Hello,

We sell spa and hot-tub care products under our own brand and want a cordless robot cleaner that a contract manufacturer builds for us. Owners of spas up to 3 x 3 m are tired of nets and hand vacuums. They should drop the robot in, let it clean floor and seats for an hour on one charge, and pick it up from the surface when it has finished, without reaching down or using a pole.

It must pick up leaves, hair and sand down to 0.15 mm, and hold one litre of wet debris, about a kilogram. The owner should see when it is full and empty it without tools. It has to cross seams 2 mm high. The water is chlorinated or brominated, at up to 40 °C.

Please keep it within 320 mm long, 290 mm wide and 260 mm high, and under 3 kg. People will lift it out by one hand while it is still draining, so allow for a 60 N pull there. The electrics must be sealed to IP68, and rated power is 50 W at most. A child's fingertip, 5.6 mm across, must not get into the water outlet and reach anything that spins fast. The robot must stop by itself when it is out of the water, and wet hands must be able to switch it on and off.

It has to charge from the charger that we already supply: 8.4 V, 2 A, with a 5.5 x 2.1 mm barrel plug.

We expect 30,000 a year. This is a mid-priced product: cost matters, but returns for leaks would hurt us more. Since another firm assembles it, we want few kinds of screw and a leak check on every unit.

Kind regards

---

**Coming up by itself, yet staying down**

Two needs pull against each other. The robot must surface when it has finished, so it has to be lighter than the water it displaces, but it must also press its wheels on the floor while it works. A heavy robot would grip well, but somebody would have to fish it out. I make it about 110 g lighter than water, which is 1.08 N of lift, and let the pump's own jet push it down. When the pump stops, it rises.

The propeller is 52 mm across, in a duct of 53.4 mm bore. At about 8 m³/h the water moves at 1 m/s, which gives at least 2.2 N. With the narrowing at the guard I count on 2.5 N, to be tested. The pump's axis stands at 60° to the floor. A jet at that angle would push forward with 1.25 N and leave 1.1 N on the wheels, so they would need a friction of 1.15, too much for wet tyres. Eight vanes in the outlet lean 25° and turn the jet to about 80°. Then 0.43 N acts forward against 1.4 N on the wheels, and a friction of 0.31 holds it. The same vanes are the finger guard, with gaps of 4.8 mm.

Two foam floats stand high and towards the rear, so that the lift acts above and behind the weight and resists the jet's tendency to turn the robot over as it dives.

**Stacking the filter on the dry hull**

From front to rear come the rollers, the inlet and a low sealed hull between the rear wheels. The filter stands above the inlet and the front of the hull, with the pump behind it. Putting the 86 mm filter behind the hull at floor level would lower the robot, but the dirty water would first have to pass the 111 mm long hull, in a duct where leaves and hair can jam.

The filter has eight windows with 100 micron cloth, four at the rear and four on top, 123 cm² in all. The flow of 2.2 l/s passes them at 0.18 m/s. The rear windows alone, 69 cm², would raise that to 0.32 m/s. A silicone flap closes the inlet when the pump stops, so the dirt stays in. The lid is clear polycarbonate, and the filter lifts straight out.

**Three drives and no shaft seal**

Two drive motors and a pump motor must turn things in sandy water. Lip seals on three shafts would cost less than magnets, but each would be a wearing path into the electronics. I use magnetic couplings through closed walls.

Each wheel's coupling is a pair of 30 mm ring magnets, 5.4 mm apart. Their pull of 24 N bears on steel washers on both sides of the wall, so the gearbox carries none of it. The pair slips at about 0.2 N m, below the motor's 0.35 N m, so a jam harms nothing.

- **Wheels:** a 15-tooth pinion drives a 74-tooth ring gear inside the rim, so 100 rpm becomes 20 rpm, or 6.7 m/min on a 106 mm tyre. Holding the jet takes 0.43 N x 53 mm / 2 = 11 N mm per wheel. With the brushes I estimate 0.04 N m at the drive shaft, a fifth of the slipping torque.
- **Rollers:** gears of 17, 30, 21, 21 and 35 teeth lead from the same shaft to the roller. Motors of their own would need two more couplings. A blocked roller sees at most 0.2 x 35/17 = 0.41 N m.
- **Propeller:** it needs an estimated 0.058 N m at 3,500 rpm, and the motor is rated at 0.06. That is a thin margin, and a full pack's 8.4 V would overload the motor, so the controller must hold the pump to 7.4 V at most.

**Sweeping and crossing seams**

Rubber brushes throw dirt towards a 74 mm inlet. Finned wheels of 60 mm carry the nose, and their rims run 1.36 times as fast as the tyres, so they scrub. The brush tips pass 2 mm above a flat floor: they sweep and do not scour. Behind the inlet hang seven separate acetal flaps, 2 mm over the floor, which keep the suction at the front and lift one by one. The fixed lip ahead of them clears the floor by 3 mm.

**An hour from the given charger**

A charger of 8.4 V means two lithium-ion cells in series. The pump takes 4 A and the drives 0.5 A each, so 5 A in all. One pair of 3.3 Ah cells would last 40 minutes; two pairs give 6.6 Ah and 1.3 hours.

The pump motor loses about 8 W inside a sealed tower. An extruded aluminium profile leads this to the wet wall. At an estimated 2.4 K/W the motor runs 19 K over the water, near 60 °C.

The knob carries a magnet past a sensor inside the hull, and cuts the supply of all three motors without the controller. Two steel electrodes in the belly tell the controller when the robot is dry. All leads stay inside the hull and end in keyed sockets along the main board's top edge; the pump's leads have a loop so that the cover can be lifted.

**Materials and moulds**

At 30,000 a year the plastics are injection moulded, with walls mostly of 2 to 2.4 mm and drafts of 0.6 to 1°. The hull is ABS. Most outer parts that see the sun are ASA. Gears and rear wheels are acetal, which runs with water as its lubricant, and the wet shafts are stainless 316 against chlorides. The hull cover is drawn along the pump's axis, so the tower and the thin can of the coupling need no slides, but its ribs and screw holes slant. Motor brackets are stamped, and flat flaps and cloths are die-cut.

The cover squeezes a 3.2 mm gasket by a quarter in its groove, under fourteen screws outside it.

**Building and servicing**

Axles, electrodes and socket go into the hull first, then drives, battery and boards. The cover follows with the pump motor in it. Each hull is then leak-tested through a port whose cap is cemented on. Flaps, rollers and gear trains come next, then body, rear panel, propeller, floats, hood and handle, and last wheels, filter and lid. One thread-forming screw, 2.9 x 9.5, serves 46 places.

The wheels come off from outside. The battery lies under body and cover, so changing it is workshop work, and another leak test means cutting off the port's cap.

**Check against the brief**

- Size: met, 281 x 255 x 230 mm.
- Mass: met, about 2.65 kg.
- 3 x 3 m in an hour: met on paper for the floor. Brushes spanning 147 mm at 6.7 m/min sweep 1 m² a minute, so 9 m² several times over. Navigation is to be tested. How it gets onto the seats, which its wheels can't climb, has to be worked out.
- Run time: met by calculation, 1.3 hours with a new pack.
- Rated power: met, 7.4 V x 5 A = 37 W in work, with the pump held to that voltage.
- Charger: met; 6.6 Ah at 2 A takes 3.3 hours plus the final taper.
- Leaves, hair and sand of 0.15 mm: missed for the finest sand, and to be tested for the rest. The cloth holds back 0.1 mm, but gaps of 0.3 mm beside the filter's two catches may let some sand by. A rim of soft thermoplastic elastomer, moulded on each catch, must close them. How thick it has to be, so that it seals and the catches still snap home against it, has to be worked out; the model doesn't have it yet.
- One litre of debris: met by calculation. A plan of 11,400 mm² by 85 mm, plus 0.07 l round the throat, gives 1.04 l, of which the flap and the catches need about 0.01 l. A basket 8 mm lower would hold only 0.95 l.
- Seeing when it is full: to be tested. The lid is clear, but the basket is grey, so the debris shows only through the white cloth on top.
- Emptying without tools: met; latch, lid, filter and its two catches work by hand.
- Seams of 2 mm: to be tested. The lip has 3 mm under it, of which about 2.5 mm is left when a finned wheel stands between two fins and the play in its bearings is used up. A lip 0.5 mm lower would draw better, but could touch the seam.
- Fingertip of 5.6 mm: met at the outlet. The gap at one edge of the guard starts at about 6.4 mm, but narrows to about 2 mm before the propeller. It is missed at the propeller's intake: with the lid open and the filter out under water, only the knob stops the pump, and a finger can reach the propeller from below. A fixed grille with gaps of 4.8 mm must guard the intake too. Thin ribs that hang from the duct would spread under a fingertip, so the bars must be held at both ends. The intake is hardly larger than the duct, so they must also stand further out, where the water is slower. Their place and shape have to be worked out; the model doesn't have them yet. What the grille costs in thrust, and adds to the load of a motor with so thin a margin, is then to be tested. Over 0.06 N m, a stronger motor is needed.
- 60 N at the handle: each rear strut takes 60 N; to be tested.
- Surfacing: to be tested. The margin of 110 g is only 4% of the mass, so part weights and trapped air must be watched. It carries about 180 g of sand in the filter; with half the lift, about 90 g would use it up. The price is that only 2.46 - 1.08 = 1.4 N is left on the wheels, which need a friction of 0.31, or 0.35 if the jet gives only 2.2 N. The robot also floats higher, so whether its propeller still draws enough water to dive is to be tested.
- IP68, 40 °C, draining and stopping when dry: to be tested.
- Chlorine and bromine: not shown. They attack acetal and polyamide, so the grades for gears, wheels, propeller and all other wet parts of these plastics must be proved in treated water, or changed, before release.
- Switching with wet hands: to be tested. The 41 mm knob has a raised grip, but the friction of its rubber ring is not yet known.
- Few kinds of screw: met in part. One kind fills 46 of 62 places, but six others remain. The buyer should say whether seven kinds are few enough.
- Leak check on every unit: met for the hull, but not for the port's cap, which is cemented on after the test. A way to check that joint too has to be found.
- Cost: not costed; parts and moulds have to be priced before release. Six drive and pump magnets are the price of having no shaft seals.

One more weak spot: directly behind the outlet only about 16 mm is left between its rim and the carrying bar, so a hand can't close round the middle. The bar must move up or back, within the 30 mm and 39 mm that the size limits leave; how far is still to be worked out.

To be done next:

1. Settle the points left open above. Work out the grille at the propeller's intake, the rim on the filter's catches and the bar's place, and draw all three.
2. Measure thrust, grip and the sand of one run with them, and do all the other tests named above.
3. Release the model only after both, and after the buyer's answer on the screws.

design.py (build123d, millimetres) builds the pieces and their assembly, and ends with product, the parts list, where each made piece names the folder of its shop programs. Its other words: bodies: what moves as one, the first standing still; joins: how the copies of a body hold; joints: a tree, each at 0 in the pose drawn; stops: copies that meet at the end of a range; couples: gears, screws, belts and cables; rolls: how it runs on the floor; cables: drawn only; order: each copy with the way it comes from, and how far; show: about six seconds of the product at work; along: threaded on before the wire is fixed; limbs: a latch, tab or flap that bends as part of its piece; yearly: how many are made in a year; spec: the ratings, loads, sizes and flows of such a product; drives: what moves each axis; tools: tool points with their payload. Part 1 of 4:

FILE: design.py
"""Cordless spa-cleaning robot. It stands on its wheels, the rollers point to -y and the rear axle lies at y = 0."""

import functools
import math
from itertools import pairwise

from build123d import *


def slope(angle):
    return math.tan(math.radians(angle))


def polar(centre, radius, angle):
    return centre[0] + radius * math.cos(math.radians(angle)), centre[1] + radius * math.sin(math.radians(angle))


def heading(a, b):
    return math.degrees(math.atan2(b[1] - a[1], b[0] - a[0]))


def elbow(a, reach_a, b, reach_b):
    """The point that lies reach_a from a and reach_b from b, on the left of the line from a to b."""
    span = math.dist(a, b)
    return polar(a, reach_a, heading(a, b) + math.degrees(math.acos((reach_a**2 + span**2 - reach_b**2) / (2 * reach_a * span))))


# Mouldings and their screws
WALL, THIN, RIB = 2.4, 2.0, 1.6
DRAFT, FINE_DRAFT = 1.0, 0.6
GAP, LEAD_IN = 0.3, 0.5
PILOT, CLEAR, BOSS, WELL = 2.3, 3.3, 6.2, 6.4  # thread-forming screws ISO 7049 ST2.9
BIG_PILOT, BIG_CLEAR = 2.8, 3.9  # ST3.5
PILOT_DEPTH = 8.5
SIDES = (-1, 1)

# Transverse axes, as (y, z)
HALF_WIDTH, TYRE_R, TYRE_X = 127.5, 53, 102.3
AXLE = (0, TYRE_R)
FIN_R = 30
ROLLER = (-129.5, FIN_R)
FLAP_ROD = (-96, 12.5)
RING_TEETH, PINION_TEETH, RING_MODULE = 74, 15, 1.25
DRIVE_DIP = 22  # the drive shaft lies this many degrees under the axle's level
DRIVE = polar(AXLE, (RING_TEETH - PINION_TEETH) * RING_MODULE / 2, 180 + DRIVE_DIP)
TRAIN_TEETH, TRAIN_MODULE = (17, 30, 21, 21, 35), 1  # coupling gear, three idlers, roller gear
TRAIN_STEPS = [(a + b) * TRAIN_MODULE / 2 for a, b in pairwise(TRAIN_TEETH)]
FIRST_IDLER, LAST_IDLER = polar(DRIVE, TRAIN_STEPS[0], 181), polar(ROLLER, TRAIN_STEPS[3], 3)
IDLERS = [FIRST_IDLER, elbow(LAST_IDLER, TRAIN_STEPS[2], FIRST_IDLER, TRAIN_STEPS[1]), LAST_IDLER]
BACKLASH = 0.2  # passes sand
GEAR_X, GEAR_WIDE = 86.2, 6

# Hull
HULL_X, HULL_FRONT, RIM_Z = 85, -70.6, 78
BELLY_Z, BELLY_KNEE, BELLY_SLOPE, BELLY_END = 7, -92, 10, 25.5
STERN, STERN_LEAN = (32, 35), 2
RIM_X, RIM_FRONT, RIM_REAR, RIM_R, RIM_THICK = 87.8, -74.5, 36.3, 7, 3.8
GROOVE_IN, GROOVE_WIDE, GROOVE_DEEP = 1.3, 2.6, 2.4
GASKET_WIDE, GASKET_HIGH = 1.8, 3.2  # 40 Shore A, squeezed by a quarter
LUG_OUT, REAR_LUG_OUT, LUG_HIGH = 0.8, 2.9, 11  # the cover's slanting screw holes stay outside the groove
SIDE_SCREWS = [(RIM_X + LUG_OUT, y) for y in (-50, -19, 12)]
FRONT_SCREWS = [(x, RIM_FRONT - LUG_OUT) for x in (21, 62)]
REAR_SCREWS = [(x, RIM_REAR + REAR_LUG_OUT) for x in (28, 57)]  # the inner pair as close as a driver passes the leaning tower
COVER_SCREWS, BODY_SCREW = [*SIDE_SCREWS, *FRONT_SCREWS, *REAR_SCREWS], (41.5, RIM_FRONT - LUG_OUT)
CORNER_SCREW, CORNER_EAR_R, CORNER_EAR_THICK = (82.5, 43), 4.4, 3
BULGE, BULGE_R, BULGE_X = (-34.6, 33.3), 22, 62
BAY_X, BAY_WALL = 78.2, 2.1  # the drive magnets work through this wall, and bear on it from both sides with their pull of 24 N
BAY_FRONT, BAY_REAR, BAY_TOP, BAY_HALF = -58.4, -11.6, 58, 18.3
PLATE_Z, PLATE_THICK, PLATE_WIDE, PLATE_LONG, PLATE_Y = 15.5, 3.5, 52, 31, -29.6
TONGUE_WIDE, TONGUE_Y, CHANNEL_WIDE, CHANNEL_BLEND = 15, -57, 17, 0.9
ELECTRODE, ELECTRODE_SINK, ELECTRODE_HEAD, ELECTRODE_KEY = (21.3, -29.5), 1.8, (5.4, 1.7), (2, 1.1)
ELECTRODE_D, ELECTRODE_PLAIN, ELECTRODE_LONG = 3, 4.4, 11  # M3 beyond the plain shank
GLAND_D, GLAND_DEEP, GLAND_BOSS = 5.4, 1.9, (8.6, 1.2)  # squeezes an O-ring 3 x 1.5 by a fifth against the plain shank
PLATE_HOLES = [(-27.5, 6), (-19.5, 2)]  # y, diameter
RING_MARK, RING_MARK_D = (47.7, -29), (10.5, 7.5)
PORT, TEST_PORT = (74, 46), (-67.5, 46)  # x and z of the charge socket and the leak-test port
PORT_HOLE, SOCKET_HOLE, PORT_D, PORT_HIGH = 5.7, 8.2, 10, 2
SOCKET_FLANGE, SOCKET_FLAT = (13, 1.2), 7.3  # the flange lands on the wall, and a flat on the M8 thread keeps the socket from turning
SOCKET_SEAL, SOCKET_GLAND = (9, 1), (11, 0.75)  # O-ring under the flange, squeezed by a quarter
TEST_HOLE, TEST_BOSS, TEST_TAPER = 3, (9, 5), 3
CAP_D, CAP_HIGH, CAP_SLANT = 12.8, (7.5, 10.8), 18  # the socket's cap and the test port's
LAMP, LAMP_D, LAMP_DISH_R = (29, 51), 4, (8.5, 4.6)
KEEL_X, AXLE_RIBS_Y = 29, (-5.5, 5.5)
AXLE_D, AXLE_SEAT, SEAT_DEPTH, AXLE_BOSS_D, AXLE_BOSS_X = 8, 7.9, 14.5, 14, 102
GUARD_X, GUARD_SCREWS, GUARD_SPACER_D = 92.8, [(6, 35.5), (17, 61)], 15

# Arms
ARM_X, ARM_COVER_X, NOSE_R, ARM_END = 75.5, 97, 22, -7
ARM_TOP, ARM_STEP = 61, (-111, -107)
POCKET_FRONT, POCKET_X, POCKET_Z = -100.6, 82.6, 22
POST_D, POST_SHOULDER_D, POST_X = 7, 10, GEAR_X + GEAR_WIDE + 0.2
POST_SOCKET = 1.5  # the idler posts enter the arm cover this far, and locate it
JOURNAL_D = 12
FRAME_SCREWS = [(-91.5, 27.4), (-76.5, 27.4)]
DRAIN_Y, DRAIN_WIDE, WINDOW_X, WINDOW_LONG = -125, 2, 91, 9.6
BUSH_D, BUSH_X = 9, 104.2

# Drive
MOTOR_X, MOTOR_OFF, MOTOR_RING, MOTOR_SHAFT_L = 62.5, 7, 31, 12.5  # 37 mm spur gear motor
SHAFT_D, SHAFT_FLAT, SHAFT_TIP_D, SHAFT_TIP_L = 6, 5.5, 3, 4.8
MOTOR_CAN_D, MOTOR_LONG, TERMINAL_X, TERMINAL_Y = 34.5, 54.8, 4, 11
MAGNET_D, MAGNET_BORE, MAGNET_THICK, MAGNET_KEYWAY = 30, 12, 4, (3, 7.5)
DRY_MAGNET_X, WET_MAGNET_X, MAGNET_CAP, CAP_R = 70.4, 79.8, 1, 16
CARRIER_SEAT, CARRIER_FLOOR, CARRIER_NOSE, WALL_WASHER = (-4.5, 1.5), 0.8, (9, 0.2), (6, 12, 0.5)
CARRIER_BEAD, CARRIER_MOUTH = 0.35, -1.8
SHAFT_X, SHAFT_END, THRUST_X, THRUST_WASHER = 79, 111.4, 82, (3.2, 7, 0.5)
PINION_X, PINION_WIDE = 104.5, 7
SHEET, BRACKET_FOOT, BRACKET_Z, BRACKET_TOP = 1.2, 26, 36, 66
BRACKET_HALF, MOTOR_BOSS_HOLE, EAR_Y, EAR_WIDE, EAR_X, EAR_END = 19, 12.3, 24.6, 8, 56.5, 52.5

# Rear wheels
TYRE_STRETCH, TYRE_LIP_R, BARB_Z, BARB_HIGH = 1.1, 45.6, 4.5, 0.7
WHEEL_BORE = AXLE_D + 0.1  # drilled, so that the rim runs clear of its guard
WHEEL_X, RIM_OUT_R, WHEEL_WIDE, WEB_Z, HUB_Z = 101, 50, 25.5, 11.5, (2.2, 20)
SPOKES, PEG_R, PEG_D, PEG_Z, PEG_LONG = 5, 36, 3, 21, 5
AXLE_SHANK, AXLE_COLLAR, AXLE_JOURNAL = 14, (11, 1), 18.3
AXLE_THREAD, HEX_THREAD = (4, 3.3, 9, 11.5), (3, 2.5, 9, 11)  # M4 and M3: size, drill, thread's depth, hole's depth

# Rollers, finned wheels and flaps
BRUSH_R, BRUSH_X, BRUSH_LONG, BLADES, BLADE_SWEEP = 28, 7, 66.5, 18, 24
CORE_R, CORE_X, CORE_KEYS = 15.5, 4.2, 6
HEX, HEX_END, SPIGOT_D, SPIGOT_L = 6, 109.7, 5, 3.8
CLIP_X, CLIP_THICK, CLIP_GROOVE, CLIP_SLOT = 74, 0.7, 5, 0.8  # E-clip DIN 6799 5
FINS, FIN_X, FIN_END, FIN_BAND, FIN_HUB_LONG, FIN_HUB_R = 11, 97.8, 126.5, 4.5, 19, (13, 10.5)
FIN_WAVE = [(-1, 5.5), (3, 10), (7, 10.5), (11, 8), (15, 3.5), (19, 1), (24, 0), (31, 0)]  # along the axis, degrees ahead
ROLLER_PHASE = {-1: -3, 1: 18}
SUPPORT_THICK, SUPPORT_HUB_R, SUPPORT_HUB_WIDE = 3, 11.5, 7.6
FLAPS, FLAP_PITCH, FLAP_THICK, KNUCKLE_WIDE, KNUCKLE_R = 7, 23.5, 1.8, 8.5, 4.2
FLAP_LINE = [(-2.9, -1.5), (-2.2, -3.2), (11, -10.6), (22.2, -4.3)]  # from the rod
FLAP_XS = [(k - (FLAPS - 1) / 2) * FLAP_PITCH for k in range(FLAPS)]
FLAP_LIFT, HEEL, HEEL_LEAN = 33, 6.4, 40
ROD_D, ROD_HALF, PIVOT_D = 4, 89.3, 7.6

# Inlet
INLET_WIDE, INLET_FRONT, INLET_REAR = 74, -103, -88.5
LIP_WIDE, LIP_Y, LIP_Z, LIP_THICK, BAR_Y, BAR_Z, BAR_HALF = 76, -114.7, 3, 1, -106, 5.5, 68.5
NIP_WALL, NIP_KNEE, NIP_TOP = 1.3, 13.6, -95.3  # the wall behind the brushes hugs the flaps' knuckles and leaves 4 mm to the blades
SHOE_R, SHOE_ARC, SHOE_X = BRUSH_R + 0.8, (38, 60), ARM_X - 0.5  # the shoe spans a blade's pitch, so the duct draws from the floor
DUCT_END_Y, ROOF_VENT, ROOF_VENT_D = -95, (FLAP_PITCH / 2, -91.5), 3

# Hull cover and pump, in the pump's frame from the motor's face
COVER_THICK, COVER_RIBS_X, COVER_RIB_Z, COVER_LIP_IN = 2.6, (14, 44, 66), 72.2, 5.5
JET_ANGLE, PUMP_AT = 60, (0, 14, 124)
PUMP = Plane(PUMP_AT, x_dir=(1, 0, 0), z_dir=(0, *polar((0, 0), 1, JET_ANGLE)))
TOWER_WIDE, TOWER_DEEP, TOWER_TOP = 74, 44, 14.4
MOUNT_THICK, MOUNT_SCREW_X, PUMP_SCREW_X, PUMP_TERMINAL = 3, 25, 12.5, (11.8, -56)
PUMP_SHAFT_D, PUMP_SHAFT_FLAT, ROTOR_Z = 3.175, 2.8, 7
SPREADER, SPREADER_BORE, SPREADER_WALL, SPREADER_LONG = (69, 39), 36, 1.5, 40
CAN_R, CAN_WALL, CAN_TOP, PIN_BOSS_TOP, PIN_D, PIN_LONG = 8.7, 1.3, 32, 39, 4, 32
PUMP_BUSH_D, PUMP_BUSH_LONG, PUMP_BUSH_FLANGE, PUMP_WASHER = 5.5, 6, (9.5, 0.75), (4.3, 9, 0.8)
ROTOR_MAGNET, BELL_MAGNET, PUMP_MAGNET_Z, PUMP_MAGNET_LONG = (16, 8), (28, 22), 16.5, 12
BELL_VENTS, BELL_VENT_R, BELL_VENT_D = 3, 7.5, 3  # the air leaves the bell here, and water flushes its bearings
PROP_R, PROP_Z, PROP_HIGH, PROP_HUB_R, PROP_BLADES, PROP_KEY = 26, 44, 10, 7, 3, 9
TUBE_R, TUBE_Z, TUBE_TOP, TUBE_SCREW_X, TUBE_SOCKET, VENTURI = 26.7, 28, 67.5, 33, 1.5, (41, 2)
VANES, VANE_PITCH, VANE_THICK, VANE_LEAN = 8, 6.2, 1.4, 25  # gaps of 4.8 stop a child's finger, and the lean turns the jet up to 80 degrees or more
VANE_Z, VANE_TOP, VANE_WEB_X, VANE_HUB_R = 57.5, 66.5, 10, 4.3
OUTLET_R = TUBE_R + THIN + 0.55

# Battery and boards
PACK_LONG, PACK_SIDE, PACK_AT = 70, 37, (0, 5.5, 49.5)
PAD, PAD_R, PAD_Y, PAD_FITTED = (40, 12, 4), 2, 13, 2.8
BOARD_THICK, BOARD_CORNER, SOCKET_LONG, TAG_LONG = 1.6, 1, 15, 10.5
MAIN_BOARD, MAIN_BOARD_Y = (92, 48), -65.6
LIGHT_BOARD, LIGHT_BOARD_Y = (78, 27), 26.2
BOARD_TOP, PLUG_Z, POWER_PLUG_Z = 72, 65, 68
PLUGS = {  # keyed sockets along the main board's top edge: x, z, ways, pitch. JST, but for two XT30 whose plugs pass over the left motor
    "charger": (39.5, PLUG_Z, 2, 2.5), "lights": (27.5, PLUG_Z, 5, 2), "right drive": (9, PLUG_Z, 2, 2.5), "water": (0, PLUG_Z, 2, 2), "left drive": (-9, PLUG_Z, 2, 2.5),
    "pump": (-19.5, POWER_PLUG_Z, 2, 5), "battery": (-31.5, POWER_PLUG_Z, 2, 5), "thermistor": (-41, PLUG_Z, 2, 2)}
LIGHT_WIRES, HALL_Z = (29, 69.5, 3.7), 58  # x, z and pitch of the wires' holes in the light board

# Rear panel and knob
PANEL_LEAN, KNOB_AT = 30, (0, 49, 64.5)
PANEL = Plane(KNOB_AT, x_dir=(-1, 0, 0), z_dir=(0, *polar((0, 0), 1, -PANEL_LEAN)))
PANEL_ROWS = [(31, 31.3, 32.2), (88, 61.8, 49)]  # z, y in the middle, y at the sides
PANEL_EAR_X, PANEL_EAR_THICK = 78.2, 2.5
KNOB_R, KNOB_HIGH, KNOB_STEM_R, KNOB_TURN = 20.5, 9, 4, 90
KNOB_GRIP, KNOB_RIM, KNOB_DISH, KNOB_NOTCH = 10.5, 8, 6.8, (20, 2.5, 1.5)  # heights of the raised half, the other half's rim and its floor
COLLAR_R, SEAT_TOP, RING_SEAT, SEAT_BACK = (26, 22.8), 0.8, -0.4, -2.2
KNOB_MAGNET_R, KNOB_MAGNET_Z, KNOB_STOP_R, KNOB_ROTOR_BACK = 8.5, -6.4, 14.3, -7.5
TRIM_LINE = [(58, 50), (61.3, 54.8), (67.5, 59), (75, 56.2), (81, 53), (84, 48.2), (87, 45), (87, 39.6), (76, 39.6), (72, 43), (58, 43)]
TRIM_PEG = (66, 47.5)

# Body, hood and lid
SUMP_Z, SUMP_END, FLOOR_Z, SHELL = 63, -80, 84, 2.2
PLAN_Y, BELT_Z, BELT_SLOPE = -34, 95, 10
BELT_PLAN = (-144, 75, 92, 4, 6)  # front, rear, half width, fullness in front and behind
FOOT_PLAN = (-137, 51.5, 87.5, 4, 10)
DOME_HIGH, DOME_FULL, DOME_TAIL = 102, 3.2, 1.5
LIP_HIGH = 2.5
SPLIT_AT, SPLIT_LEAN, SEAM = (0, -37, 115), -3, 0.4
LAP, LAP_PLAY, LAP_THICK = 4, 0.25, 1.3  # the hood's lip under the lid's edge
SPLIT = Plane(SPLIT_AT, x_dir=(1, 0, 0), z_dir=(0, *polar((0, 0), 1, SPLIT_LEAN)))
HINGE, HINGE_X, HINGE_WIDE, HINGE_R, HINGE_PIN, LID_OPEN = (-149, 96.5), 24, 8, 3.6, 3, 100
HOOD_SCREW, HOOD_SCREW_Z = (62, -4), 114
LATCH_AT, LATCH_Z, LATCH_REACH, LATCH_HIGH, LATCH_RING = (0, -20), 217.5, 21, 3.4, 1.2
TOWER_HOLE = (78.6, -39.4, 43)  # width, front, rear
FLOAT_WIDE, FLOAT_Y, FLOAT_Z = 34, (-26, 48), (96, 184)  # the robot is about 110 g lighter than water; its lift acts behind and above its weight, so that the jet can't turn it over as it dives
FLOAT_KNEE, FLOAT_SLOPE, FLOAT_FOOT_D = 22, 35, 14  # behind the knee the top falls with the hood
FLOAT_PEG, FLOAT_PEG_D, FLOAT_PEG_HIGH = (HOOD_SCREW[0], 34), 4, 12
DRAIN, DRAIN_SLOT, DRAIN_LAP = (28, -129.2), (36, 5.5), 2.5  # under each slot a flap, which suction shuts and the water opens when the robot is lifted out
DRAIN_FLAP_THICK, DRAIN_PEGS, DRAIN_PEG_Y, DRAIN_OPEN = 1, (-13, 13), -121.5, 18

# Handle
BOW_Z, BOW_SLOPE = 125.4, 34.3  # its underside, over the axle
BOW_ROWS = [  # inner foot (x, y), outer foot (x, y), height
    (92.6, -93, 104, -93, 7), (92.6, -72, 112, -72, 14), (92.6, -51, 117, -51, 19), (92.6, -26, 120, -26, 22), (92.6, 1, 121, 1, 24),
    (92.6, 28, 120, 29, 25), (92.4, 49, 117, 54, 25), (90, 63, 109, 76, 26), (85, 70, 98, 98, 27), (78, 74, 89, 114, 29),
    (66, 77, 73, 120, 30), (45, 80, 48, 121, 30.5), (23, 81.5, 24, 121.3, 30.5), (0, 82, 0, 121.3, 30.5)]
BOW_ARCH = [(0, 0), (0.2, 0.52), (0.42, 0.88), (0.65, 1), (0.87, 0.72), (1, 0)]
BOW_SCREW, BOW_LUG, STRUT, STRUT_Z = (99.5, -4), 3.6, (98, 50), 155
BOW_VENTS_X, BOW_VENT_D, BAR_VENTS, BAR_VENT_D = (105, 109, 110, 110, 108), 4, [(x, 110) for x in (-35, 0, 35)], 6
BOW_TAB, BOW_TAB_SIZE, BOW_TAB_TURN = (111.6, -62), (4, 9), -15
BRACE_WIDE, BRACE_ROOT, BRACE_LEAN = 13.6, 74, 31
GRIP_FRONT, GRIP_CORNER, GRIP_SIDE, GRIP_REAR = 83.7, (98, 75), [(95, 98), (90.5, 109)], (79.4, 118.6)
GRIP_END, GRIP_CREASE, GRIP_SCREW, GRIP_SCREW_Z, GRIP_WELL = 120, 111, (59, 103.5), 206, 11.5

# Filter
BASKET_X, BASKET_Y, BASKET_R, BASKET_WALL, BASKET_RISE = 76.5, (-127, -41), (42, 8), 1.6, 67
BASKET_STEP, LIFT_FIN_Y, CATCH_Y, CATCH_WIDE, CATCH_LONG = -84, -79, -76, 19, 17
CATCH_WINDOW, CATCH_ROOT, CATCH_PRESS = (16, 13), 5, 7  # a fingertip presses each catch in through its window
REAR_WINDOWS, REAR_WINDOW, REAR_WINDOW_Z = (17, 49), (28, 62), 129
TOP_WINDOWS, TOP_WINDOW, TOP_WINDOW_X = (LIFT_FIN_Y - 19, LIFT_FIN_Y + 19), (52, 26), 29
VALVE_ROOT, VALVE_OPEN, VALVE_PEG_D, STAKE_HEAD = 5, 60, 3, (6, 1.2)
MESH_THICK, VALVE_THICK, VALVE_LAP, VALVE_HOLE, VALVE_PEGS, VALVE_PEG_Y = 0.3, 1.5, 4, 3.2, (-28, 0, 28), -78.5

BASE = (Align.CENTER, Align.CENTER, Align.MIN)
TOP = (Align.CENTER, Align.CENTER, Align.MAX)
FAR = 400


def lean(depth, angle=DRAFT):
    return abs(depth) * slope(angle)


def level(z):
    return Plane.XY.offset(z)


def side(x):
    return Plane.YZ.offset(x)


def both(*places):
    return [(s * x, *rest) for x, *rest in places for s in SIDES]


def belly_z(y):
    return BELLY_Z + max(y - BELLY_KNEE, 0) * slope(BELLY_SLOPE)


def stern_y(z):
    return STERN[0] + (z - STERN[1]) * slope(STERN_LEAN)


def belt_z(y):
    return BELT_Z + (y - BELT_PLAN[0]) * slope(BELT_SLOPE)


def bow_z(y):
    return BOW_Z + y * slope(BOW_SLOPE)


def ramp(z, angle):
    """The plane that rises to the rear at that angle, at height z over the axle."""
    return Plane((0, 0, z), x_dir=(1, 0, 0), z_dir=(0, *polar((0, 0), 1, 90 + angle)))


def belt(lift=0):
    return ramp(belt_z(0) + lift, BELT_SLOPE)


def stern(x, z):
    """On the hull's rear wall, facing out."""
    return Plane((x, stern_y(z), z), x_dir=(1, 0, 0), z_dir=(0, *polar((0, 0), 1, -STERN_LEAN)))


ARM_FACE = Plane((ARM_X, 0, ARM_TOP), x_dir=(0, 1, 0), z_dir=(1, 0, slope(FINE_DRAFT)))  # the arms' drafted inner face
BAY_FACE = Plane((BAY_X - BAY_WALL, 0, BAY_TOP), x_dir=(0, 1, 0), z_dir=(1, 0, -slope(FINE_DRAFT)))  # the dry side of the magnets' wall
COVER_Z = RIM_Z + COVER_THICK
PAN_Z = PLATE_Z + PLATE_THICK + WALL  # the hull's floor over the belly plate
TAG_Z = PAN_Z + GLAND_BOSS[1]


def post(plane, places, d, height, mode=Mode.ADD, draft=DRAFT):
    """Drafted bosses or cored holes, d across at the tip; a negative height goes against the plane's normal."""
    root, tip = d / 2 + lean(height, draft), d / 2
    with Locations(plane), Locations(*places):
        if not draft:
            Cylinder(tip, abs(height), align=BASE if height > 0 else TOP, mode=mode)
        elif height > 0:
            Cone(root, tip, height, align=BASE, mode=mode)
        else:
            Cone(tip, root, -height, align=TOP, mode=mode)


def bore(plane, places, d, depth, draft=0):
    post(plane, places, d, depth, Mode.SUBTRACT, draft)


def pilots(plane, places, depth=-PILOT_DEPTH):
    """Holes for thread-forming screws; deep ones narrow toward their floor."""
    draft = FINE_DRAFT * (abs(depth) > 10)
    bore(plane, places, PILOT + 0.1 * bool(draft) - 2 * lean(depth, draft), depth, draft)


def pointed(plane, places, d, height):
    """Posts with a lead-in at the tip."""
    point = math.copysign(LEAD_IN, height)
    post(plane, places, d, height - point, draft=FINE_DRAFT)
    post(plane.offset(height - point), places, d - 2 * LEAD_IN, point, draft=45)


def funnel(plane, places, d, depth):
    """The lead-in of holes d across."""
    bore(plane, places, d - abs(depth), 1.5 * depth, 45)


def staked_pegs(plane, places, sheet, staked):
    """Pegs through a sheet of that thickness, with their heads as heat-staked or straight as moulded."""
    head_d, head_high = STAKE_HEAD if staked else (VALVE_PEG_D, STAKE_HEAD[1] * (STAKE_HEAD[0] / VALVE_PEG_D) ** 2)
    post(plane, places, VALVE_PEG_D, sheet, draft=0)
    post(plane.offset(sheet), places, head_d, math.copysign(head_high, sheet), draft=0)


def block(x, y, z, mode=Mode.ADD):
    """A box between the given limits."""
    with Locations((sum(x) / 2, sum(y) / 2, sum(z) / 2)):
        Box(abs(x[1] - x[0]), abs(y[1] - y[0]), abs(z[1] - z[0]), mode=mode)


def rib(x, y, root, tip, mode=Mode.ADD, draft=FINE_DRAFT, plane=Plane.XY, skew=0):
    """A drafted rib or slot from height root to height tip, where it lies between the limits x and y."""
    with BuildPart() as wedge:
        for z, grow in ((root, 2 * lean(tip - root, draft)), (tip, 0)):
            with BuildSketch(plane.offset(z)), Locations((sum(x) / 2, sum(y) / 2 + (z - tip) * slope(skew))):
                Rectangle(abs(x[1] - x[0]) + grow, abs(y[1] - y[0]) + grow * (1 + slope(skew) ** 2))
        loft(ruled=True)
    add(wedge.part, mode=mode)


def outline(points, plane=Plane.XY):
    """A closed polygon; a third number rounds that corner."""
    with BuildSketch(plane) as sketch:
        with BuildLine():
            Polyline(*[p[:2] for p in points], close=True)
        make_face()
        for u, v, radius in (p for p in points if len(p) > 2):
            fillet(sketch.vertices().sort_by_distance((u, v, 0))[0], radius)
    face = sketch.sketch.face()
    return face if face.normal_at().dot(plane.z_dir) > 0 else -face


def moved_in(points, by):
    """The corners of an anticlockwise polygon whose sides are moved inward."""
    ways = [heading(a, b) for a, b in zip(points, points[1:] + points[:1])]
    turns = [(b - a + 180) % 360 - 180 for a, b in zip(ways[-1:] + ways, ways)]
    return [polar(p, by / math.cos(math.radians(turn / 2)), way - turn / 2 + 90) for p, way, turn in zip(points, ways, turns)]


def turned(points, mode=Mode.ADD, plane=Plane.XY, arc=360):
    """A profile of (radius, height) revolved about the plane's normal."""
    revolve(outline(points, Plane(plane.origin, x_dir=plane.x_dir, z_dir=-plane.y_dir)), Axis(plane.origin, plane.z_dir), arc, mode=mode)


def teeth(count, module, tip=1.0, root=1.25, thin=BACKLASH / 2):
    """The outline of a 20 degree involute gear, with a tooth on +x."""
    pitch_r = count * module / 2
    base_r, tip_r, root_r = pitch_r * math.cos(math.radians(20)), pitch_r + tip * module, pitch_r - root * module
    start_r = max(base_r, root_r)

    def half(r):
        involute = lambda a: math.tan(a) - a
        return math.degrees((math.pi * module / 2 - thin) / (2 * pitch_r) + involute(math.radians(20)) - involute(math.acos(base_r / max(r, base_r))))

    def flank(k, way, radii):
        return [polar((0, 0), r, 360 * k / count + way * half(r)) for r in radii]

    edges, radii = [], (start_r, (start_r + tip_r) / 2, tip_r)
    for k in range(count):
        up, down = flank(k, -1, radii), flank(k, 1, radii[::-1])
        floor = [down[-1], *(flank(k, 1, [root_r]) + flank(k + 1, -1, [root_r])) * (start_r > root_r), *flank(k + 1, -1, [start_r])]
        edges += [Edge.make_three_point_arc(*up), Edge.make_line(up[-1], down[0]), Edge.make_three_point_arc(*down), *(Edge.make_line(*p) for p in pairwise(floor))]
    return Face(Wire(edges))


def keyed_hole(d, over_flat, z, depth):
    """A straight D-shaped seat with its flat toward +y."""
    with BuildSketch(level(z)) as seat:
        Circle(d / 2)
        with Locations((0, over_flat)):
            Rectangle(d, d, mode=Mode.SUBTRACT)
    extrude(seat.sketch, depth, mode=Mode.SUBTRACT)


def hexagon(flats, z, height, mode=Mode.ADD):
    """A drafted hexagon with its corners on x, that wide at the tip."""
    with BuildPart() as prism:
        for at, grow in ((z, lean(height, FINE_DRAFT)), (z + height, 0)):
            with BuildSketch(level(at)):
                RegularPolygon(flats / 2 + grow, 6, major_radius=False)
        loft(ruled=True)
    add(prism.part, mode=mode)


def other_hand(piece):
    with BuildPart() as mirrored:
        mirror(piece, about=Plane.YZ)
    return mirrored.part


# ---------------------------------------------------------------- hull and arms

def tub_section(inset=0):
    """The hull seen from the side, from its middle plane."""
    top = RIM_Z + inset
    points = [(HULL_FRONT - lean(top - 10) + inset, top), (HULL_FRONT + inset, belly_z(HULL_FRONT + inset) + inset, 1),
              (BELLY_END - inset / 3, belly_z(BELLY_END) + inset, 5 - inset), (STERN[0] - inset, STERN[1] + inset / 3, 3.5 - inset), (stern_y(top) - inset, top)]
    return outline(points, side(0))


def bay_section(x, grow=0):
    """The recess in the hull's side where the wet magnet disc turns."""
    front, rear = DRIVE[0] - BAY_HALF - grow, DRIVE[0] + BAY_HALF + grow
    return outline([(BAY_FRONT - grow - 0.2, 0), (BAY_REAR + grow + 0.3, 0), (BAY_REAR + grow, 27 + grow), (rear, BAY_TOP + grow, 14 + grow),
                    (front, BAY_TOP + grow, 14 + grow), (front - 0.6, 31 + grow), (BAY_FRONT - grow + 0.1, 19 + grow)], side(x))


def arm_body(start, end, inset=0, draft=FINE_DRAFT):
    """Arm and arm cover as one solid that narrows from x = start to x = end."""
    neck = polar(ROLLER, NOSE_R, -58)[1]
    points = [polar(ROLLER, NOSE_R - 0.3, 90), (ROLLER[0], neck), (ARM_STEP[0], neck), (ARM_STEP[1], BELLY_Z), (BELLY_KNEE, BELLY_Z), (ARM_END, belly_z(ARM_END)),
              (ARM_END, 38), (ARM_END - 8, 54), (ARM_END - 19, ARM_TOP), (DRIVE[0] - 6, ARM_TOP)]
    less = inset + lean(end - start, draft)
    with BuildPart() as arm:
        loft([outline(moved_in(points, by), side(x)) for x, by in ((start, inset), (end, less))], ruled=True)
        for centre, radius in ((ROLLER, NOSE_R), (BULGE, BULGE_R)):
            post(side(start), [centre], 2 * (radius - less), end - start, draft=draft)
    return arm.part


def pocket_section(x, grow=0):
    """The notch in the arms that the outer flaps swing in."""
    return outline([(POCKET_FRONT - grow - 0.1, 0), (HULL_FRONT + grow, 0), (HULL_FRONT - 0.4 + grow, POCKET_Z + grow),
                    (NIP_TOP - grow / 2, POCKET_Z + grow), (POCKET_FRONT + 0.1 - grow, NIP_KNEE + grow / 4)], side(x))


def rim_section(z, inset=0):
    with BuildSketch(level(z)) as rim, Locations((0, (RIM_FRONT + RIM_REAR) / 2)):
        RectangleRounded(2 * (RIM_X - inset), RIM_REAR - RIM_FRONT - 2 * inset, RIM_R - inset)
    return rim.sketch


def plate_section(z, grow=0, tongue=TONGUE_Y):
    """The belly plate with its tongue."""
    x, neck, front, rear = PLATE_WIDE / 2 + grow, TONGUE_WIDE / 2 + grow, PLATE_Y - PLATE_LONG / 2 - grow, PLATE_Y + PLATE_LONG / 2 + grow
    right = [(neck, tongue, 1), (neck, front, 3.5 - grow), (x, front, 2.5 + grow), (x, rear, 2.5 + grow)]
    return outline(right + [(-u, v, r) for u, v, r in right[::-1]], level(z))


def pocket():
    with BuildPart() as notch:
        extrude(pocket_section(ARM_X - 5), POCKET_X + 10 - ARM_X)
        split(bisect_by=Plane((POCKET_X, 0, BELLY_Z), z_dir=(1, 0, slope(FINE_DRAFT))), keep=Keep.BOTTOM)
    return notch.part


@functools.cache
def bay():
    with BuildPart() as recess:
        loft([bay_section(HULL_X + 1, 0.15), bay_section(BAY_X)], ruled=True)
    return recess.part


@functools.cache
def dry_room():
    """The right half of the room inside the hull."""
    with BuildPart() as bay_wall:
        extrude(bay_section(BAY_X - 5, WALL), 20)
        split(bisect_by=BAY_FACE, keep=Keep.TOP)
    with BuildPart() as room:
        extrude(tub_section(WALL), HULL_X)
        turned([(0, BULGE_X + 4), (BULGE_R - WALL - 5, BULGE_X + WALL), (BULGE_R - WALL, BULGE_X + WALL + 2), (BULGE_R - WALL, HULL_X), (0, HULL_X)], plane=Plane((0, *BULGE), x_dir=(0, 0, 1), z_dir=(1, 0, 0)))
        extrude(rim_section(RIM_Z + WALL, RIM_X - HULL_X + WALL), -RIM_Z, taper=FINE_DRAFT, mode=Mode.INTERSECT)
        add(bay_wall.part, mode=Mode.SUBTRACT)
        extrude(plate_section(PAN_Z, WALL + 0.6, HULL_FRONT - 5), -15, taper=-3, mode=Mode.SUBTRACT)
        rib((-PLATE_WIDE / 2, PLATE_WIDE / 2), (PLATE_Y - 10, PLATE_Y + PLATE_LONG / 2), PAN_Z + 5, PAN_Z, draft=5)
        split(bisect_by=Plane.YZ, keep=Keep.TOP)
    return room.part


@functools.cache
def hull_arm():
    with BuildPart() as hollow:
        add(arm_body(HULL_X, ARM_X + WALL + 0.3, THIN))
        extrude(pocket_section(ARM_X, THIN), 12, mode=Mode.SUBTRACT)
    with BuildPart() as arm:
        add(arm_body(ARM_X, HULL_X))
        add(hollow.part, mode=Mode.SUBTRACT)
        split(bisect_by=ARM_FACE, keep=Keep.TOP)
        split(bisect_by=Plane((0, HULL_FRONT + 1.5, 0), z_dir=(0, 1, 0)), keep=Keep.BOTTOM)
        floor = ARM_X + WALL
        post(side(floor), [ROLLER], JOURNAL_D + 2 * WALL, GEAR_X - 0.4 - floor)
        post(side(floor), IDLERS[1:], POST_SHOULDER_D, GEAR_X - 0.2 - floor)
        bore(side(GEAR_X), [ROLLER], JOURNAL_D + 0.05, ARM_X - GEAR_X, FINE_DRAFT)
        funnel(side(GEAR_X - 0.4), [ROLLER], JOURNAL_D + 0.3, -LEAD_IN)
        bore(side(ARM_X), FRAME_SCREWS, CLEAR, 5)
    return arm.part


def card_guide(x, y, front, back, foot, board_z, top):
    """A grooved post for the edge of a board that stands at y and reaches to x."""
    rib((x - 2.2, x + THIN), (front, back), foot, top)
    rib((x - 4, x + 0.1), (y - 0.05, y + BOARD_THICK + 0.05), top, board_z, Mode.SUBTRACT)


def socket_hole():
    """With its flat; it lies astern of the hull and faces forward."""
    with BuildSketch(Plane.XZ.offset(-STERN[0] - 2)) as hole, Locations(PORT):
        Circle(SOCKET_HOLE / 2)
        with Locations((SOCKET_FLAT + 0.2, 0)):
            Rectangle(SOCKET_HOLE, SOCKET_HOLE, mode=Mode.SUBTRACT)
    return hole.sketch


@functools.cache
def make_hull():
    with BuildPart() as inside:
        # bosses for the motor bracket
        post(level(10), [(EAR_X, DRIVE[0] + s * EAR_Y) for s in SIDES], BOSS, BRACKET_Z - 10, draft=FINE_DRAFT)
        for y in (DRIVE[0] - EAR_Y, DRIVE[0] + EAR_Y):
            pilots(level(BRACKET_Z), [(EAR_X, y)], belly_z(y) + WALL + 1 - BRACKET_Z)
        # floor rib with the saddle of the motor and the cradle of the battery
        seat = PACK_AT[2] - PACK_SIDE / 2
        rib((KEEL_X, KEEL_X + RIB), (HULL_FRONT, STERN[0]), 10, seat + 6)
        block((KEEL_X - 1, KEEL_X + RIB + 1), (HULL_FRONT - 1, DRIVE[0] - 17.8), (TAG_Z, RIM_Z), Mode.SUBTRACT)
        bore(side(KEEL_X - 1), [(DRIVE[0], DRIVE[1] + MOTOR_OFF)], MOTOR_CAN_D + 0.4, RIB + 2)
        add(Location(PACK_AT) * make_battery(), mode=Mode.SUBTRACT)
        # ribs behind the axle's boss, the electrode's boss, the battery's end stop and the card guides
        for y in AXLE_RIBS_Y:
            rib((HULL_X - 12, HULL_X), (y - 0.65, y + 0.65), 20, COVER_RIB_Z - 1)
        post(level(PAN_Z - 1), [ELECTRODE], GLAND_BOSS[0], GLAND_BOSS[1] + 1)
        rib((PACK_LONG / 2 + 0.4, PACK_LONG / 2 + 0.4 + RIB), (PACK_AT[1] - 12, PACK_AT[1] + 12), 18, seat + 11)
        card_guide(MAIN_BOARD[0] / 2, MAIN_BOARD_Y, HULL_FRONT, MAIN_BOARD_Y + BOARD_THICK + THIN, 10, BOARD_TOP - MAIN_BOARD[1], 50)
        card_guide(LIGHT_BOARD[0] / 2, LIGHT_BOARD_Y, LIGHT_BOARD_Y - THIN, STERN[0], 24, BOARD_TOP - LIGHT_BOARD[1], 62)
    with BuildPart() as hull:
        # tub, with the bulge under the drive and the level pad round the belly plate
        extrude(tub_section(), HULL_X)
        turned([(0, BULGE_X + 1.5), (BULGE_R - 8, BULGE_X - 1), (BULGE_R, BULGE_X + 0.5, 1.2), (BULGE_R, HULL_X), (0, HULL_X)], plane=Plane((0, *BULGE), x_dir=(0, 0, 1), z_dir=(1, 0, 0)))
        with BuildSketch(level(PLATE_Z)), Locations((0, PLATE_Y + 2)):
            RectangleRounded(PLATE_WIDE + 4, PLATE_LONG, 4)
        with BuildSketch(level(PLATE_Z + 8)), Locations((0, PLATE_Y + 4)):
            RectangleRounded(PLATE_WIDE + 7.5, PLATE_LONG + 7, 5)
        loft(ruled=True)
        # sealing rim with its screw lugs
        extrude(rim_section(RIM_Z), -RIM_THICK)
        for places, way in ((SIDE_SCREWS, 180), ([*FRONT_SCREWS, BODY_SCREW], 90)):
            with BuildSketch(level(RIM_Z)), Locations(*[Location(p, way) for p in places]):
                Circle(BOSS / 2 + 0.1)
                Polygon((-0.3, -BOSS / 2 - 0.08), (LUG_OUT + 4.8, -BOSS / 2 - 0.7), (LUG_OUT + 4.8, BOSS / 2 + 0.7), (-0.3, BOSS / 2 + 0.08), align=None)
            extrude(amount=-LUG_HIGH, taper=FINE_DRAFT)
        post(level(RIM_Z), REAR_SCREWS, BOSS, -LUG_HIGH, draft=FINE_DRAFT)
        for x, y in REAR_SCREWS:
            for wide, high in ((BOSS - 0.6, RIM_THICK), (THIN, LUG_HIGH)):
                rib((x - wide / 2, x + wide / 2), (STERN[0], y), RIM_Z, RIM_Z - high)
        with BuildSketch(level(RIM_Z)), Locations((CORNER_SCREW[0], CORNER_SCREW[1] - 5)):
            SlotCenterToCenter(10, 2 * CORNER_EAR_R, rotation=90)
        extrude(amount=-CORNER_EAR_THICK)
        add(hull_arm())
        add(bay(), mode=Mode.SUBTRACT)
        add(pocket(), mode=Mode.SUBTRACT)
        add(dry_room() - inside.part, mode=Mode.SUBTRACT)
        split(bisect_by=Plane.YZ, keep=Keep.TOP)
        # side face: idler posts, thrust socket, axle boss and guard bosses
        post(side(HULL_X), IDLERS[:1], POST_SHOULDER_D - 1, GEAR_X - 0.2 - HULL_X)
        pointed(side(HULL_X), IDLERS, POST_D, POST_X - HULL_X)
        pilots(side(POST_X), IDLERS[:1], -8)
        pilots(side(POST_X), IDLERS[1:], ARM_X + WALL - POST_X)
        post(side(BAY_X), [DRIVE], THRUST_WASHER[1] + 0.2, THRUST_X - BAY_X)
        bore(side(BAY_X), [DRIVE], SHAFT_TIP_D + 0.2, THRUST_X - BAY_X)
        post(side(HULL_X), [AXLE], AXLE_BOSS_D, AXLE_BOSS_X - HULL_X, draft=FINE_DRAFT)
        turned([(0, 0), (AXLE_SEAT / 2, 0), (AXLE_SEAT / 2, SEAT_DEPTH), (0, SEAT_DEPTH + AXLE_SEAT / 2 * slope(31))], Mode.SUBTRACT, Plane((AXLE_BOSS_X, *AXLE), x_dir=(0, 0, 1), z_dir=(-1, 0, 0)))
        post(side(HULL_X), GUARD_SCREWS[:1], GUARD_SPACER_D, GUARD_X - HULL_X)
        bore(side(GUARD_X), GUARD_SCREWS[:1], GUARD_SPACER_D - 2 * THIN, HULL_X - GUARD_X, DRAFT)
        post(side(HULL_X), GUARD_SCREWS, BOSS, GUARD_X - HULL_X)
        pilots(side(GUARD_X), GUARD_SCREWS)
        bore(side(POCKET_X - 1), [FLAP_ROD], ROD_D + 0.2, 4)
        # rim: gasket groove and screw holes
        extrude(rim_section(RIM_Z, GROOVE_IN) - rim_section(RIM_Z, GROOVE_IN + GROOVE_WIDE), -GROOVE_DEEP, mode=Mode.SUBTRACT)
        pilots(level(RIM_Z), [*COVER_SCREWS, BODY_SCREW], -9)
        bore(level(RIM_Z), [CORNER_SCREW], BIG_CLEAR, -CORNER_EAR_THICK)
        # belly: recess and channel for the plate, electrode holes with their O-ring seats, ring marks
        seat = PLATE_Z + PLATE_THICK
        extrude(plate_section(seat, 0.6, HULL_FRONT - 2), -12, taper=-3, mode=Mode.SUBTRACT)
        fillet(hull.edges(Select.NEW).sort_by_distance((CHANNEL_WIDE / 2, TONGUE_Y, belly_z(TONGUE_Y)))[0], CHANNEL_BLEND)
        with BuildSketch(level(seat)):
            with Locations((0, TONGUE_Y - 14.6)):
                Circle(14)
                Circle(12.6, mode=Mode.SUBTRACT)
            with Locations((0, TONGUE_Y - 3)):
                Rectangle(CHANNEL_WIDE, 6, mode=Mode.INTERSECT)
        extrude(amount=-2.5)
        bore(level(seat), [ELECTRODE], ELECTRODE_D + 0.2, TAG_Z - seat)
        bore(level(seat), [ELECTRODE], GLAND_D, GLAND_DEEP)
        funnel(level(seat), [ELECTRODE], GLAND_D, GAP)
        with BuildSketch(ramp(belly_z(0), BELLY_SLOPE)), Locations((RING_MARK[0], RING_MARK[1] / math.cos(math.radians(BELLY_SLOPE)))):
            Circle(RING_MARK_D[0] / 2)
            Circle(RING_MARK_D[1] / 2, mode=Mode.SUBTRACT)
        extrude(amount=0.8, dir=(0, 0, 1), mode=Mode.SUBTRACT)
        bore(Plane.XZ.offset(-STERN[0] - 2), [LAMP], LAMP_D + 0.1, 5)
        mirror(about=Plane.YZ)
        # rear wall: the charge socket's hole on the right, the leak-test port on the left
        extrude(socket_hole(), 2 * WALL, mode=Mode.SUBTRACT)
        bore(stern(*PORT), [(0, 0)], SOCKET_GLAND[0], -SOCKET_GLAND[1], 3)
        post(stern(*TEST_PORT), [(0, 0)], *TEST_BOSS, draft=TEST_TAPER)
        bore(Plane.XZ.offset(-STERN[0] - TEST_BOSS[1] - 1), [TEST_PORT], TEST_HOLE, TEST_BOSS[1] + 5, FINE_DRAFT)
    return hull.part


def make_gasket():
    inset = GROOVE_IN + (GROOVE_WIDE - GASKET_WIDE) / 2
    with BuildPart() as gasket:
        extrude(rim_section(0, inset) - rim_section(0, inset + GASKET_WIDE), GASKET_HIGH)
        fillet(gasket.edges().group_by(Axis.Z)[0] + gasket.edges().group_by(Axis.Z)[-1], 0.8)
    return gasket.part


def tower(inset=0):
    with BuildPart() as shape:
        with BuildSketch(PUMP.offset(TOWER_TOP - inset)):
            SlotOverall(TOWER_WIDE - 2 * inset, TOWER_DEEP - 2 * inset)
        extrude(amount=-95, taper=-FINE_DRAFT)
        fillet(shape.faces().sort_by(Axis(PUMP.origin, PUMP.z_dir))[-1].edges(), 3 - inset)
        top = CAN_TOP - inset * THIN / WALL
        r = CAN_R + CAN_WALL * (1 - inset / WALL)
        turned([(0, 0), (r + lean(top, FINE_DRAFT), 0), (r, top, 1.5 - inset / 3), (0, top)], plane=PUMP)
    return shape.part


def lip_section(z, inset):
    """The plan of the cover's lip, which leans with the pump's axis: its root meets the hull's rear wall and its tip the front one."""
    front, rear = (y + (z - at) / slope(JET_ANGLE) for y, at in ((RIM_FRONT, COVER_RIB_Z), (RIM_REAR, RIM_Z)))
    with BuildSketch(level(z)) as lip, Locations((0, (front + rear) / 2)):
        RectangleRounded(2 * (RIM_X - inset), rear - front - 2 * inset, RIM_R + 2 - inset)
    return lip.sketch


def make_hull_cover():
    """The lid of the dry hull, with the pump's tower and the thin can of its magnetic coupling; it is drawn along the pump's axis."""
    skew = 90 - JET_ANGLE
    shift = COVER_THICK * slope(skew)
    with BuildPart() as pod:
        add(tower())
        split(bisect_by=level(RIM_Z + 1), keep=Keep.TOP)
    with BuildPart() as lip:  # it pilots the cover in the hull, and keeps the edge flat on the gasket from screw to screw
        for inset, way, mode in ((COVER_LIP_IN, 1, Mode.ADD), (COVER_LIP_IN + THIN, -1, Mode.SUBTRACT)):
            loft([lip_section(z, inset + way * (RIM_Z - z) * slope(1.5)) for z in (RIM_Z + 1, COVER_RIB_Z)], ruled=True, mode=mode)
    with BuildPart() as cover:
        with BuildSketch(level(RIM_Z)) as plan:
            add(rim_section(0))
            with Locations(*[(x, y - shift / 2) for x, y in both(*COVER_SCREWS, BODY_SCREW)]):
                RectangleRounded(7.2, 7.4, 3)
            with Locations((0, TOWER_HOLE[2] - 4)):
                RectangleRounded(TOWER_HOLE[0] + 6, 10, 3)
        extrude(amount=COVER_THICK / PUMP.z_dir.Z, dir=PUMP.z_dir)
        add([pod.part, lip.part])
        # ribs: they stiffen the plate, and hold down both boards and the battery
        for x in (s * x for x in COVER_RIBS_X for s in SIDES):
            for span in ([(-68, -42), (18, LIGHT_BOARD_Y)] if abs(x) < TOWER_WIDE / 2 else [(-68, LIGHT_BOARD_Y)]):
                rib((x - RIB / 2, x + RIB / 2), span, RIM_Z + 1, COVER_RIB_Z, draft=DRAFT, skew=skew)
        for x in (s * COVER_RIBS_X[0] for s in SIDES):
            rib((x - 1.2, x + 1.2), (PAD_Y - 4, PAD_Y + 5.5), RIM_Z + 1, PACK_AT[2] + PACK_SIDE / 2 + PAD_FITTED, draft=DRAFT, skew=skew)
        add(tower(WALL), mode=Mode.SUBTRACT)
        post(PUMP.offset(TOWER_TOP - 1), both((MOUNT_SCREW_X, 0)), BOSS, MOUNT_THICK + 1 - TOWER_TOP)
        pilots(PUMP.offset(MOUNT_THICK), both((MOUNT_SCREW_X, 0)), 9)
        post(PUMP.offset(TOWER_TOP - 2), both((TUBE_SCREW_X, 0)), BOSS, TUBE_Z + 2 - TOWER_TOP)
        pilots(PUMP.offset(TUBE_Z), both((TUBE_SCREW_X, 0)), TOWER_TOP - TUBE_Z)
        post(PUMP.offset(CAN_TOP - 1), [(0, 0)], 8.2, PIN_BOSS_TOP + 1 - CAN_TOP)
        bore(PUMP.offset(CAN_TOP), [(0, 0)], PIN_D - 0.05, 10)
        funnel(PUMP.offset(PIN_BOSS_TOP), [(0, 0)], PIN_D, -GAP)
        with BuildSketch(level(RIM_Z)), Locations(*[(x, y - shift / 2) for x, y in both(*COVER_SCREWS, BODY_SCREW)]):
            SlotOverall(CLEAR + shift, CLEAR - 0.1, rotation=90)
        extrude(amount=COVER_THICK / PUMP.z_dir.Z, dir=PUMP.z_dir, mode=Mode.SUBTRACT)
    return cover.part

@functools.cache
def make_right_arm_cover():
    inner = ARM_COVER_X - WALL
    with BuildPart() as spare:
        block((BAY_X, HULL_X + 0.1), (-FAR, FAR), (-FAR, FAR))
        block((BAY_X, HULL_X + 0.1), (BAY_FRONT + 0.6, BAY_REAR - 0.6), (0, 24.5), Mode.SUBTRACT)
    with BuildPart() as cover:
        add(arm_body(BAY_X + 0.5, ARM_COVER_X))
        fillet(cover.faces().sort_by(Axis.X)[-1].edges(), 1.2)
        add(arm_body(BAY_X + 0.5, inner, THIN), mode=Mode.SUBTRACT)
        add(spare.part, mode=Mode.SUBTRACT)  # leaves the tab that closes the hull's recess
        # sockets and screw wells on the idler posts, bearings of the roller gear and the drive shaft
        post(side(inner), IDLERS, POST_SHOULDER_D + 0.4, POST_X - POST_SOCKET - inner)
        bore(side(POST_X), IDLERS, POST_D + 0.1, -POST_SOCKET)
        bore(side(ARM_COVER_X), IDLERS, WELL, -WALL)
        bore(side(POST_X), IDLERS, CLEAR, WALL)
        post(side(inner), [ROLLER], JOURNAL_D + 2 * WALL, POST_X + 0.2 - inner, draft=0)
        bore(side(POST_X), [ROLLER], JOURNAL_D + 0.1, ARM_COVER_X - POST_X, FINE_DRAFT)
        funnel(side(POST_X + 0.2), [ROLLER], JOURNAL_D + 0.2, LEAD_IN)
        post(side(ARM_COVER_X), [DRIVE], BUSH_D + 2 * THIN, BUSH_X - 0.5 - ARM_COVER_X)
        bore(side(inner), [DRIVE], BUSH_D, BUSH_X - inner, FINE_DRAFT)
        # drain slot, and the window of the flap rod's end
        for y, wide in ((DRAIN_Y, DRAIN_WIDE), (FLAP_ROD[0], WINDOW_LONG)):
            rib((y - wide / 2, y + wide / 2), (0, 14), HULL_X, WINDOW_X, Mode.SUBTRACT, DRAFT, side(0))
        rib((DRIVE[0] - 2.5, DRIVE[0] + 2.5), (ARM_TOP - 4, ARM_TOP + 1), HULL_X, WINDOW_X, Mode.SUBTRACT, DRAFT, side(0))  # air vent
        with BuildSketch(side(inner)), Locations(FLAP_ROD):
            SlotOverall(6, THIN)
        extrude(amount=WINDOW_X - inner, taper=DRAFT)  # the rod's end stop
    return cover.part


def make_left_arm_cover():
    return other_hand(make_right_arm_cover())


GUARD_DISH = [(AXLE_BOSS_D / 2 + GAP, GUARD_X), (24, GUARD_X), (42, 95), (50.6, 99.6)]  # radius, x


@functools.cache
def make_right_wheel_guard():
    hub = Plane((0, *AXLE), x_dir=(0, 0, 1), z_dir=(1, 0, 0))
    with BuildPart() as notch:
        add(arm_body(GUARD_X - 1, WHEEL_X, -0.5))
        turned([(44.2, ARM_COVER_X + GAP), (60, ARM_COVER_X + GAP), (60, 110), (44.2, 110)], Mode.SUBTRACT, hub)
    with BuildPart() as guard:
        edge_r, edge_x = GUARD_DISH[-1][0], WHEEL_X - 0.8
        turned([*GUARD_DISH, (edge_r, edge_x), (edge_r - 3, edge_x), *[(r - 0.8 * (r > 30), x + THIN) for r, x in GUARD_DISH[-2::-1]]], plane=hub)
        add(notch.part, mode=Mode.SUBTRACT)
        bore(side(GUARD_X), GUARD_SCREWS, CLEAR, 3)
    return guard.part


def make_left_wheel_guard():
    return other_hand(make_right_wheel_guard())


def electrode_profile(thread_d=ELECTRODE_D):
    (head_d, head_high), r = ELECTRODE_HEAD, ELECTRODE_D / 2
    return [(0, -ELECTRODE_LONG), (1, -ELECTRODE_LONG), (thread_d / 2, LEAD_IN - ELECTRODE_LONG), (thread_d / 2, -ELECTRODE_PLAIN - 0.3), (r, -ELECTRODE_PLAIN), (r, 0),
            (head_d / 2, 0), (head_d / 2, head_high - 0.9), (head_d / 2 - 0.3, head_high - 0.3), (head_d / 2 - 0.9, head_high), (0, head_high)]


def make_electrode():
    """It senses water and holds the belly plate. The head lies on z = 0, and the seal on the plain shank under it."""
    with BuildPart() as electrode:
        turned(electrode_profile())
        with BuildSketch(level(ELECTRODE_HEAD[1])):
            RegularPolygon(ELECTRODE_KEY[0] / 2, 6, major_radius=False)
        extrude(amount=-ELECTRODE_KEY[1], mode=Mode.SUBTRACT)
    return electrode.part


def make_belly_plate():
    with BuildPart() as plate:
        extrude(plate_section(PLATE_THICK), -PLATE_THICK, taper=DRAFT)
        extrude(outline([(TONGUE_Y - 1, -1), (PLATE_Y - PLATE_LONG / 2 - 1, -1), (PLATE_Y - PLATE_LONG / 2 - 1, 0), (TONGUE_Y - 1, 1.8)], side(0)), PLATE_WIDE, both=True, mode=Mode.SUBTRACT)
        with BuildSketch(), Locations(*both((ELECTRODE[0] + 5, ELECTRODE[1]))):
            SlotCenterToCenter(10, 8.6)
        extrude(amount=ELECTRODE_SINK, mode=Mode.SUBTRACT)
        bore(Plane.XY, both(ELECTRODE), CLEAR, PLATE_THICK)
        for y, d in PLATE_HOLES:
            bore(Plane.XY, [(0, y)], d, PLATE_THICK, DRAFT)
        for x in (-10, 10):  # cored out
            rib((x - 5, x + 5), (PLATE_Y - 12.5, PLATE_Y + 12.5), PLATE_THICK, THIN, Mode.SUBTRACT)
    return plate.part


# ---------------------------------------------------------------- inlet and flaps

def make_inlet_frame():
    roof, top, back = POCKET_Z + THIN, SUMP_Z - 0.1, HULL_FRONT - 0.5
    with BuildPart() as frame:
        # cross bar, the wall behind the brushes and the roof over the flaps
        extrude(outline([(BAR_Y, BELLY_Z - 0.5), (POCKET_FRONT, BELLY_Z - 0.5), (POCKET_FRONT + 0.1, NIP_KNEE), (NIP_TOP, POCKET_Z), (back, POCKET_Z), (back, roof), (NIP_TOP - 0.3, roof),
                         (POCKET_FRONT + 0.1 - NIP_WALL, NIP_KNEE + 0.4, 3), (POCKET_FRONT - 0.1 - NIP_WALL, BELLY_Z + 2), (BAR_Y, BELLY_Z + 0.5)], side(0)), ARM_X + 2)
        extrude(outline([(BAR_Y, BAR_Z), (POCKET_FRONT, BAR_Z), (POCKET_FRONT, BELLY_Z), (BAR_Y, BELLY_Z)], side(0)), BAR_HALF)
        # the lip that the rollers sweep over
        with BuildPart(mode=Mode.PRIVATE) as lip:
            extrude(outline([(0, POCKET_FRONT), (0, LIP_Y), (LIP_WIDE / 2, LIP_Y, 2.5), (LIP_WIDE / 2 + 0.3, BAR_Y + 0.1, 2), (LIP_WIDE / 2 + 4, BAR_Y + 0.1), (LIP_WIDE / 2 + 4, POCKET_FRONT)]), 12)
            extrude(outline([(LIP_Y, LIP_Z), (BAR_Y, BAR_Z), (POCKET_FRONT, BAR_Z), (POCKET_FRONT, BELLY_Z + 0.5), (BAR_Y, BELLY_Z + 0.5), (LIP_Y, LIP_Z + LIP_THICK)], side(0)), HULL_X, mode=Mode.INTERSECT)
        add(lip.part)
        # stops of the flaps, prop of their rod, the duct's rear and end walls, and screw bosses
        heel = polar(polar(FLAP_ROD, HEEL, 90 - HEEL_LEAN), RIB / 2, -HEEL_LEAN)
        for x in FLAP_XS[FLAPS // 2:]:
            rib((x - KNUCKLE_WIDE / 2, x + KNUCKLE_WIDE / 2), (heel[0] + 0.02, heel[0] + RIB), roof - 1, heel[1] - 0.8)
        rib((1.5 * FLAP_PITCH - 1, 1.5 * FLAP_PITCH + 1), (FLAP_ROD[0], heel[0] + RIB), roof - 1, FLAP_ROD[1] + ROD_D / 2 + GAP)
        rib((-1, ARM_X + 2), (INLET_REAR, INLET_REAR + THIN), roof - 1, top)
        rib((ARM_X - RIB, ARM_X + 2), (DUCT_END_Y, INLET_REAR + 1), roof - 1, top)
        bore(level(POCKET_Z), [ROOF_VENT], ROOF_VENT_D, THIN)  # the pump draws the air from under the roof here
        rib((-2, SUPPORT_THICK / 2 + 0.1), (INLET_REAR - 3, INLET_REAR + 5), top, 30, Mode.SUBTRACT)
        with BuildSketch(side(ARM_X + 2)):
            with Locations(*FRAME_SCREWS):
                Circle(BOSS / 2)
                Polygon((-BOSS / 2 + 0.01, 0.2), (-BOSS / 2 - 0.1, -4), (BOSS / 2 + 0.1, -4), (BOSS / 2 - 0.01, 0.2), align=None)
            with Locations(FRAME_SCREWS[0]):
                Rectangle(BOSS / 2 + 1, BOSS - 0.2, align=(Align.MIN, Align.CENTER))
        extrude(amount=-12.5)
        pilots(side(ARM_X + 0.4), FRAME_SCREWS)
        split(bisect_by=ARM_FACE, keep=Keep.BOTTOM)
        split(bisect_by=Plane.YZ, keep=Keep.TOP)
        mirror(about=Plane.YZ)
    return frame.part
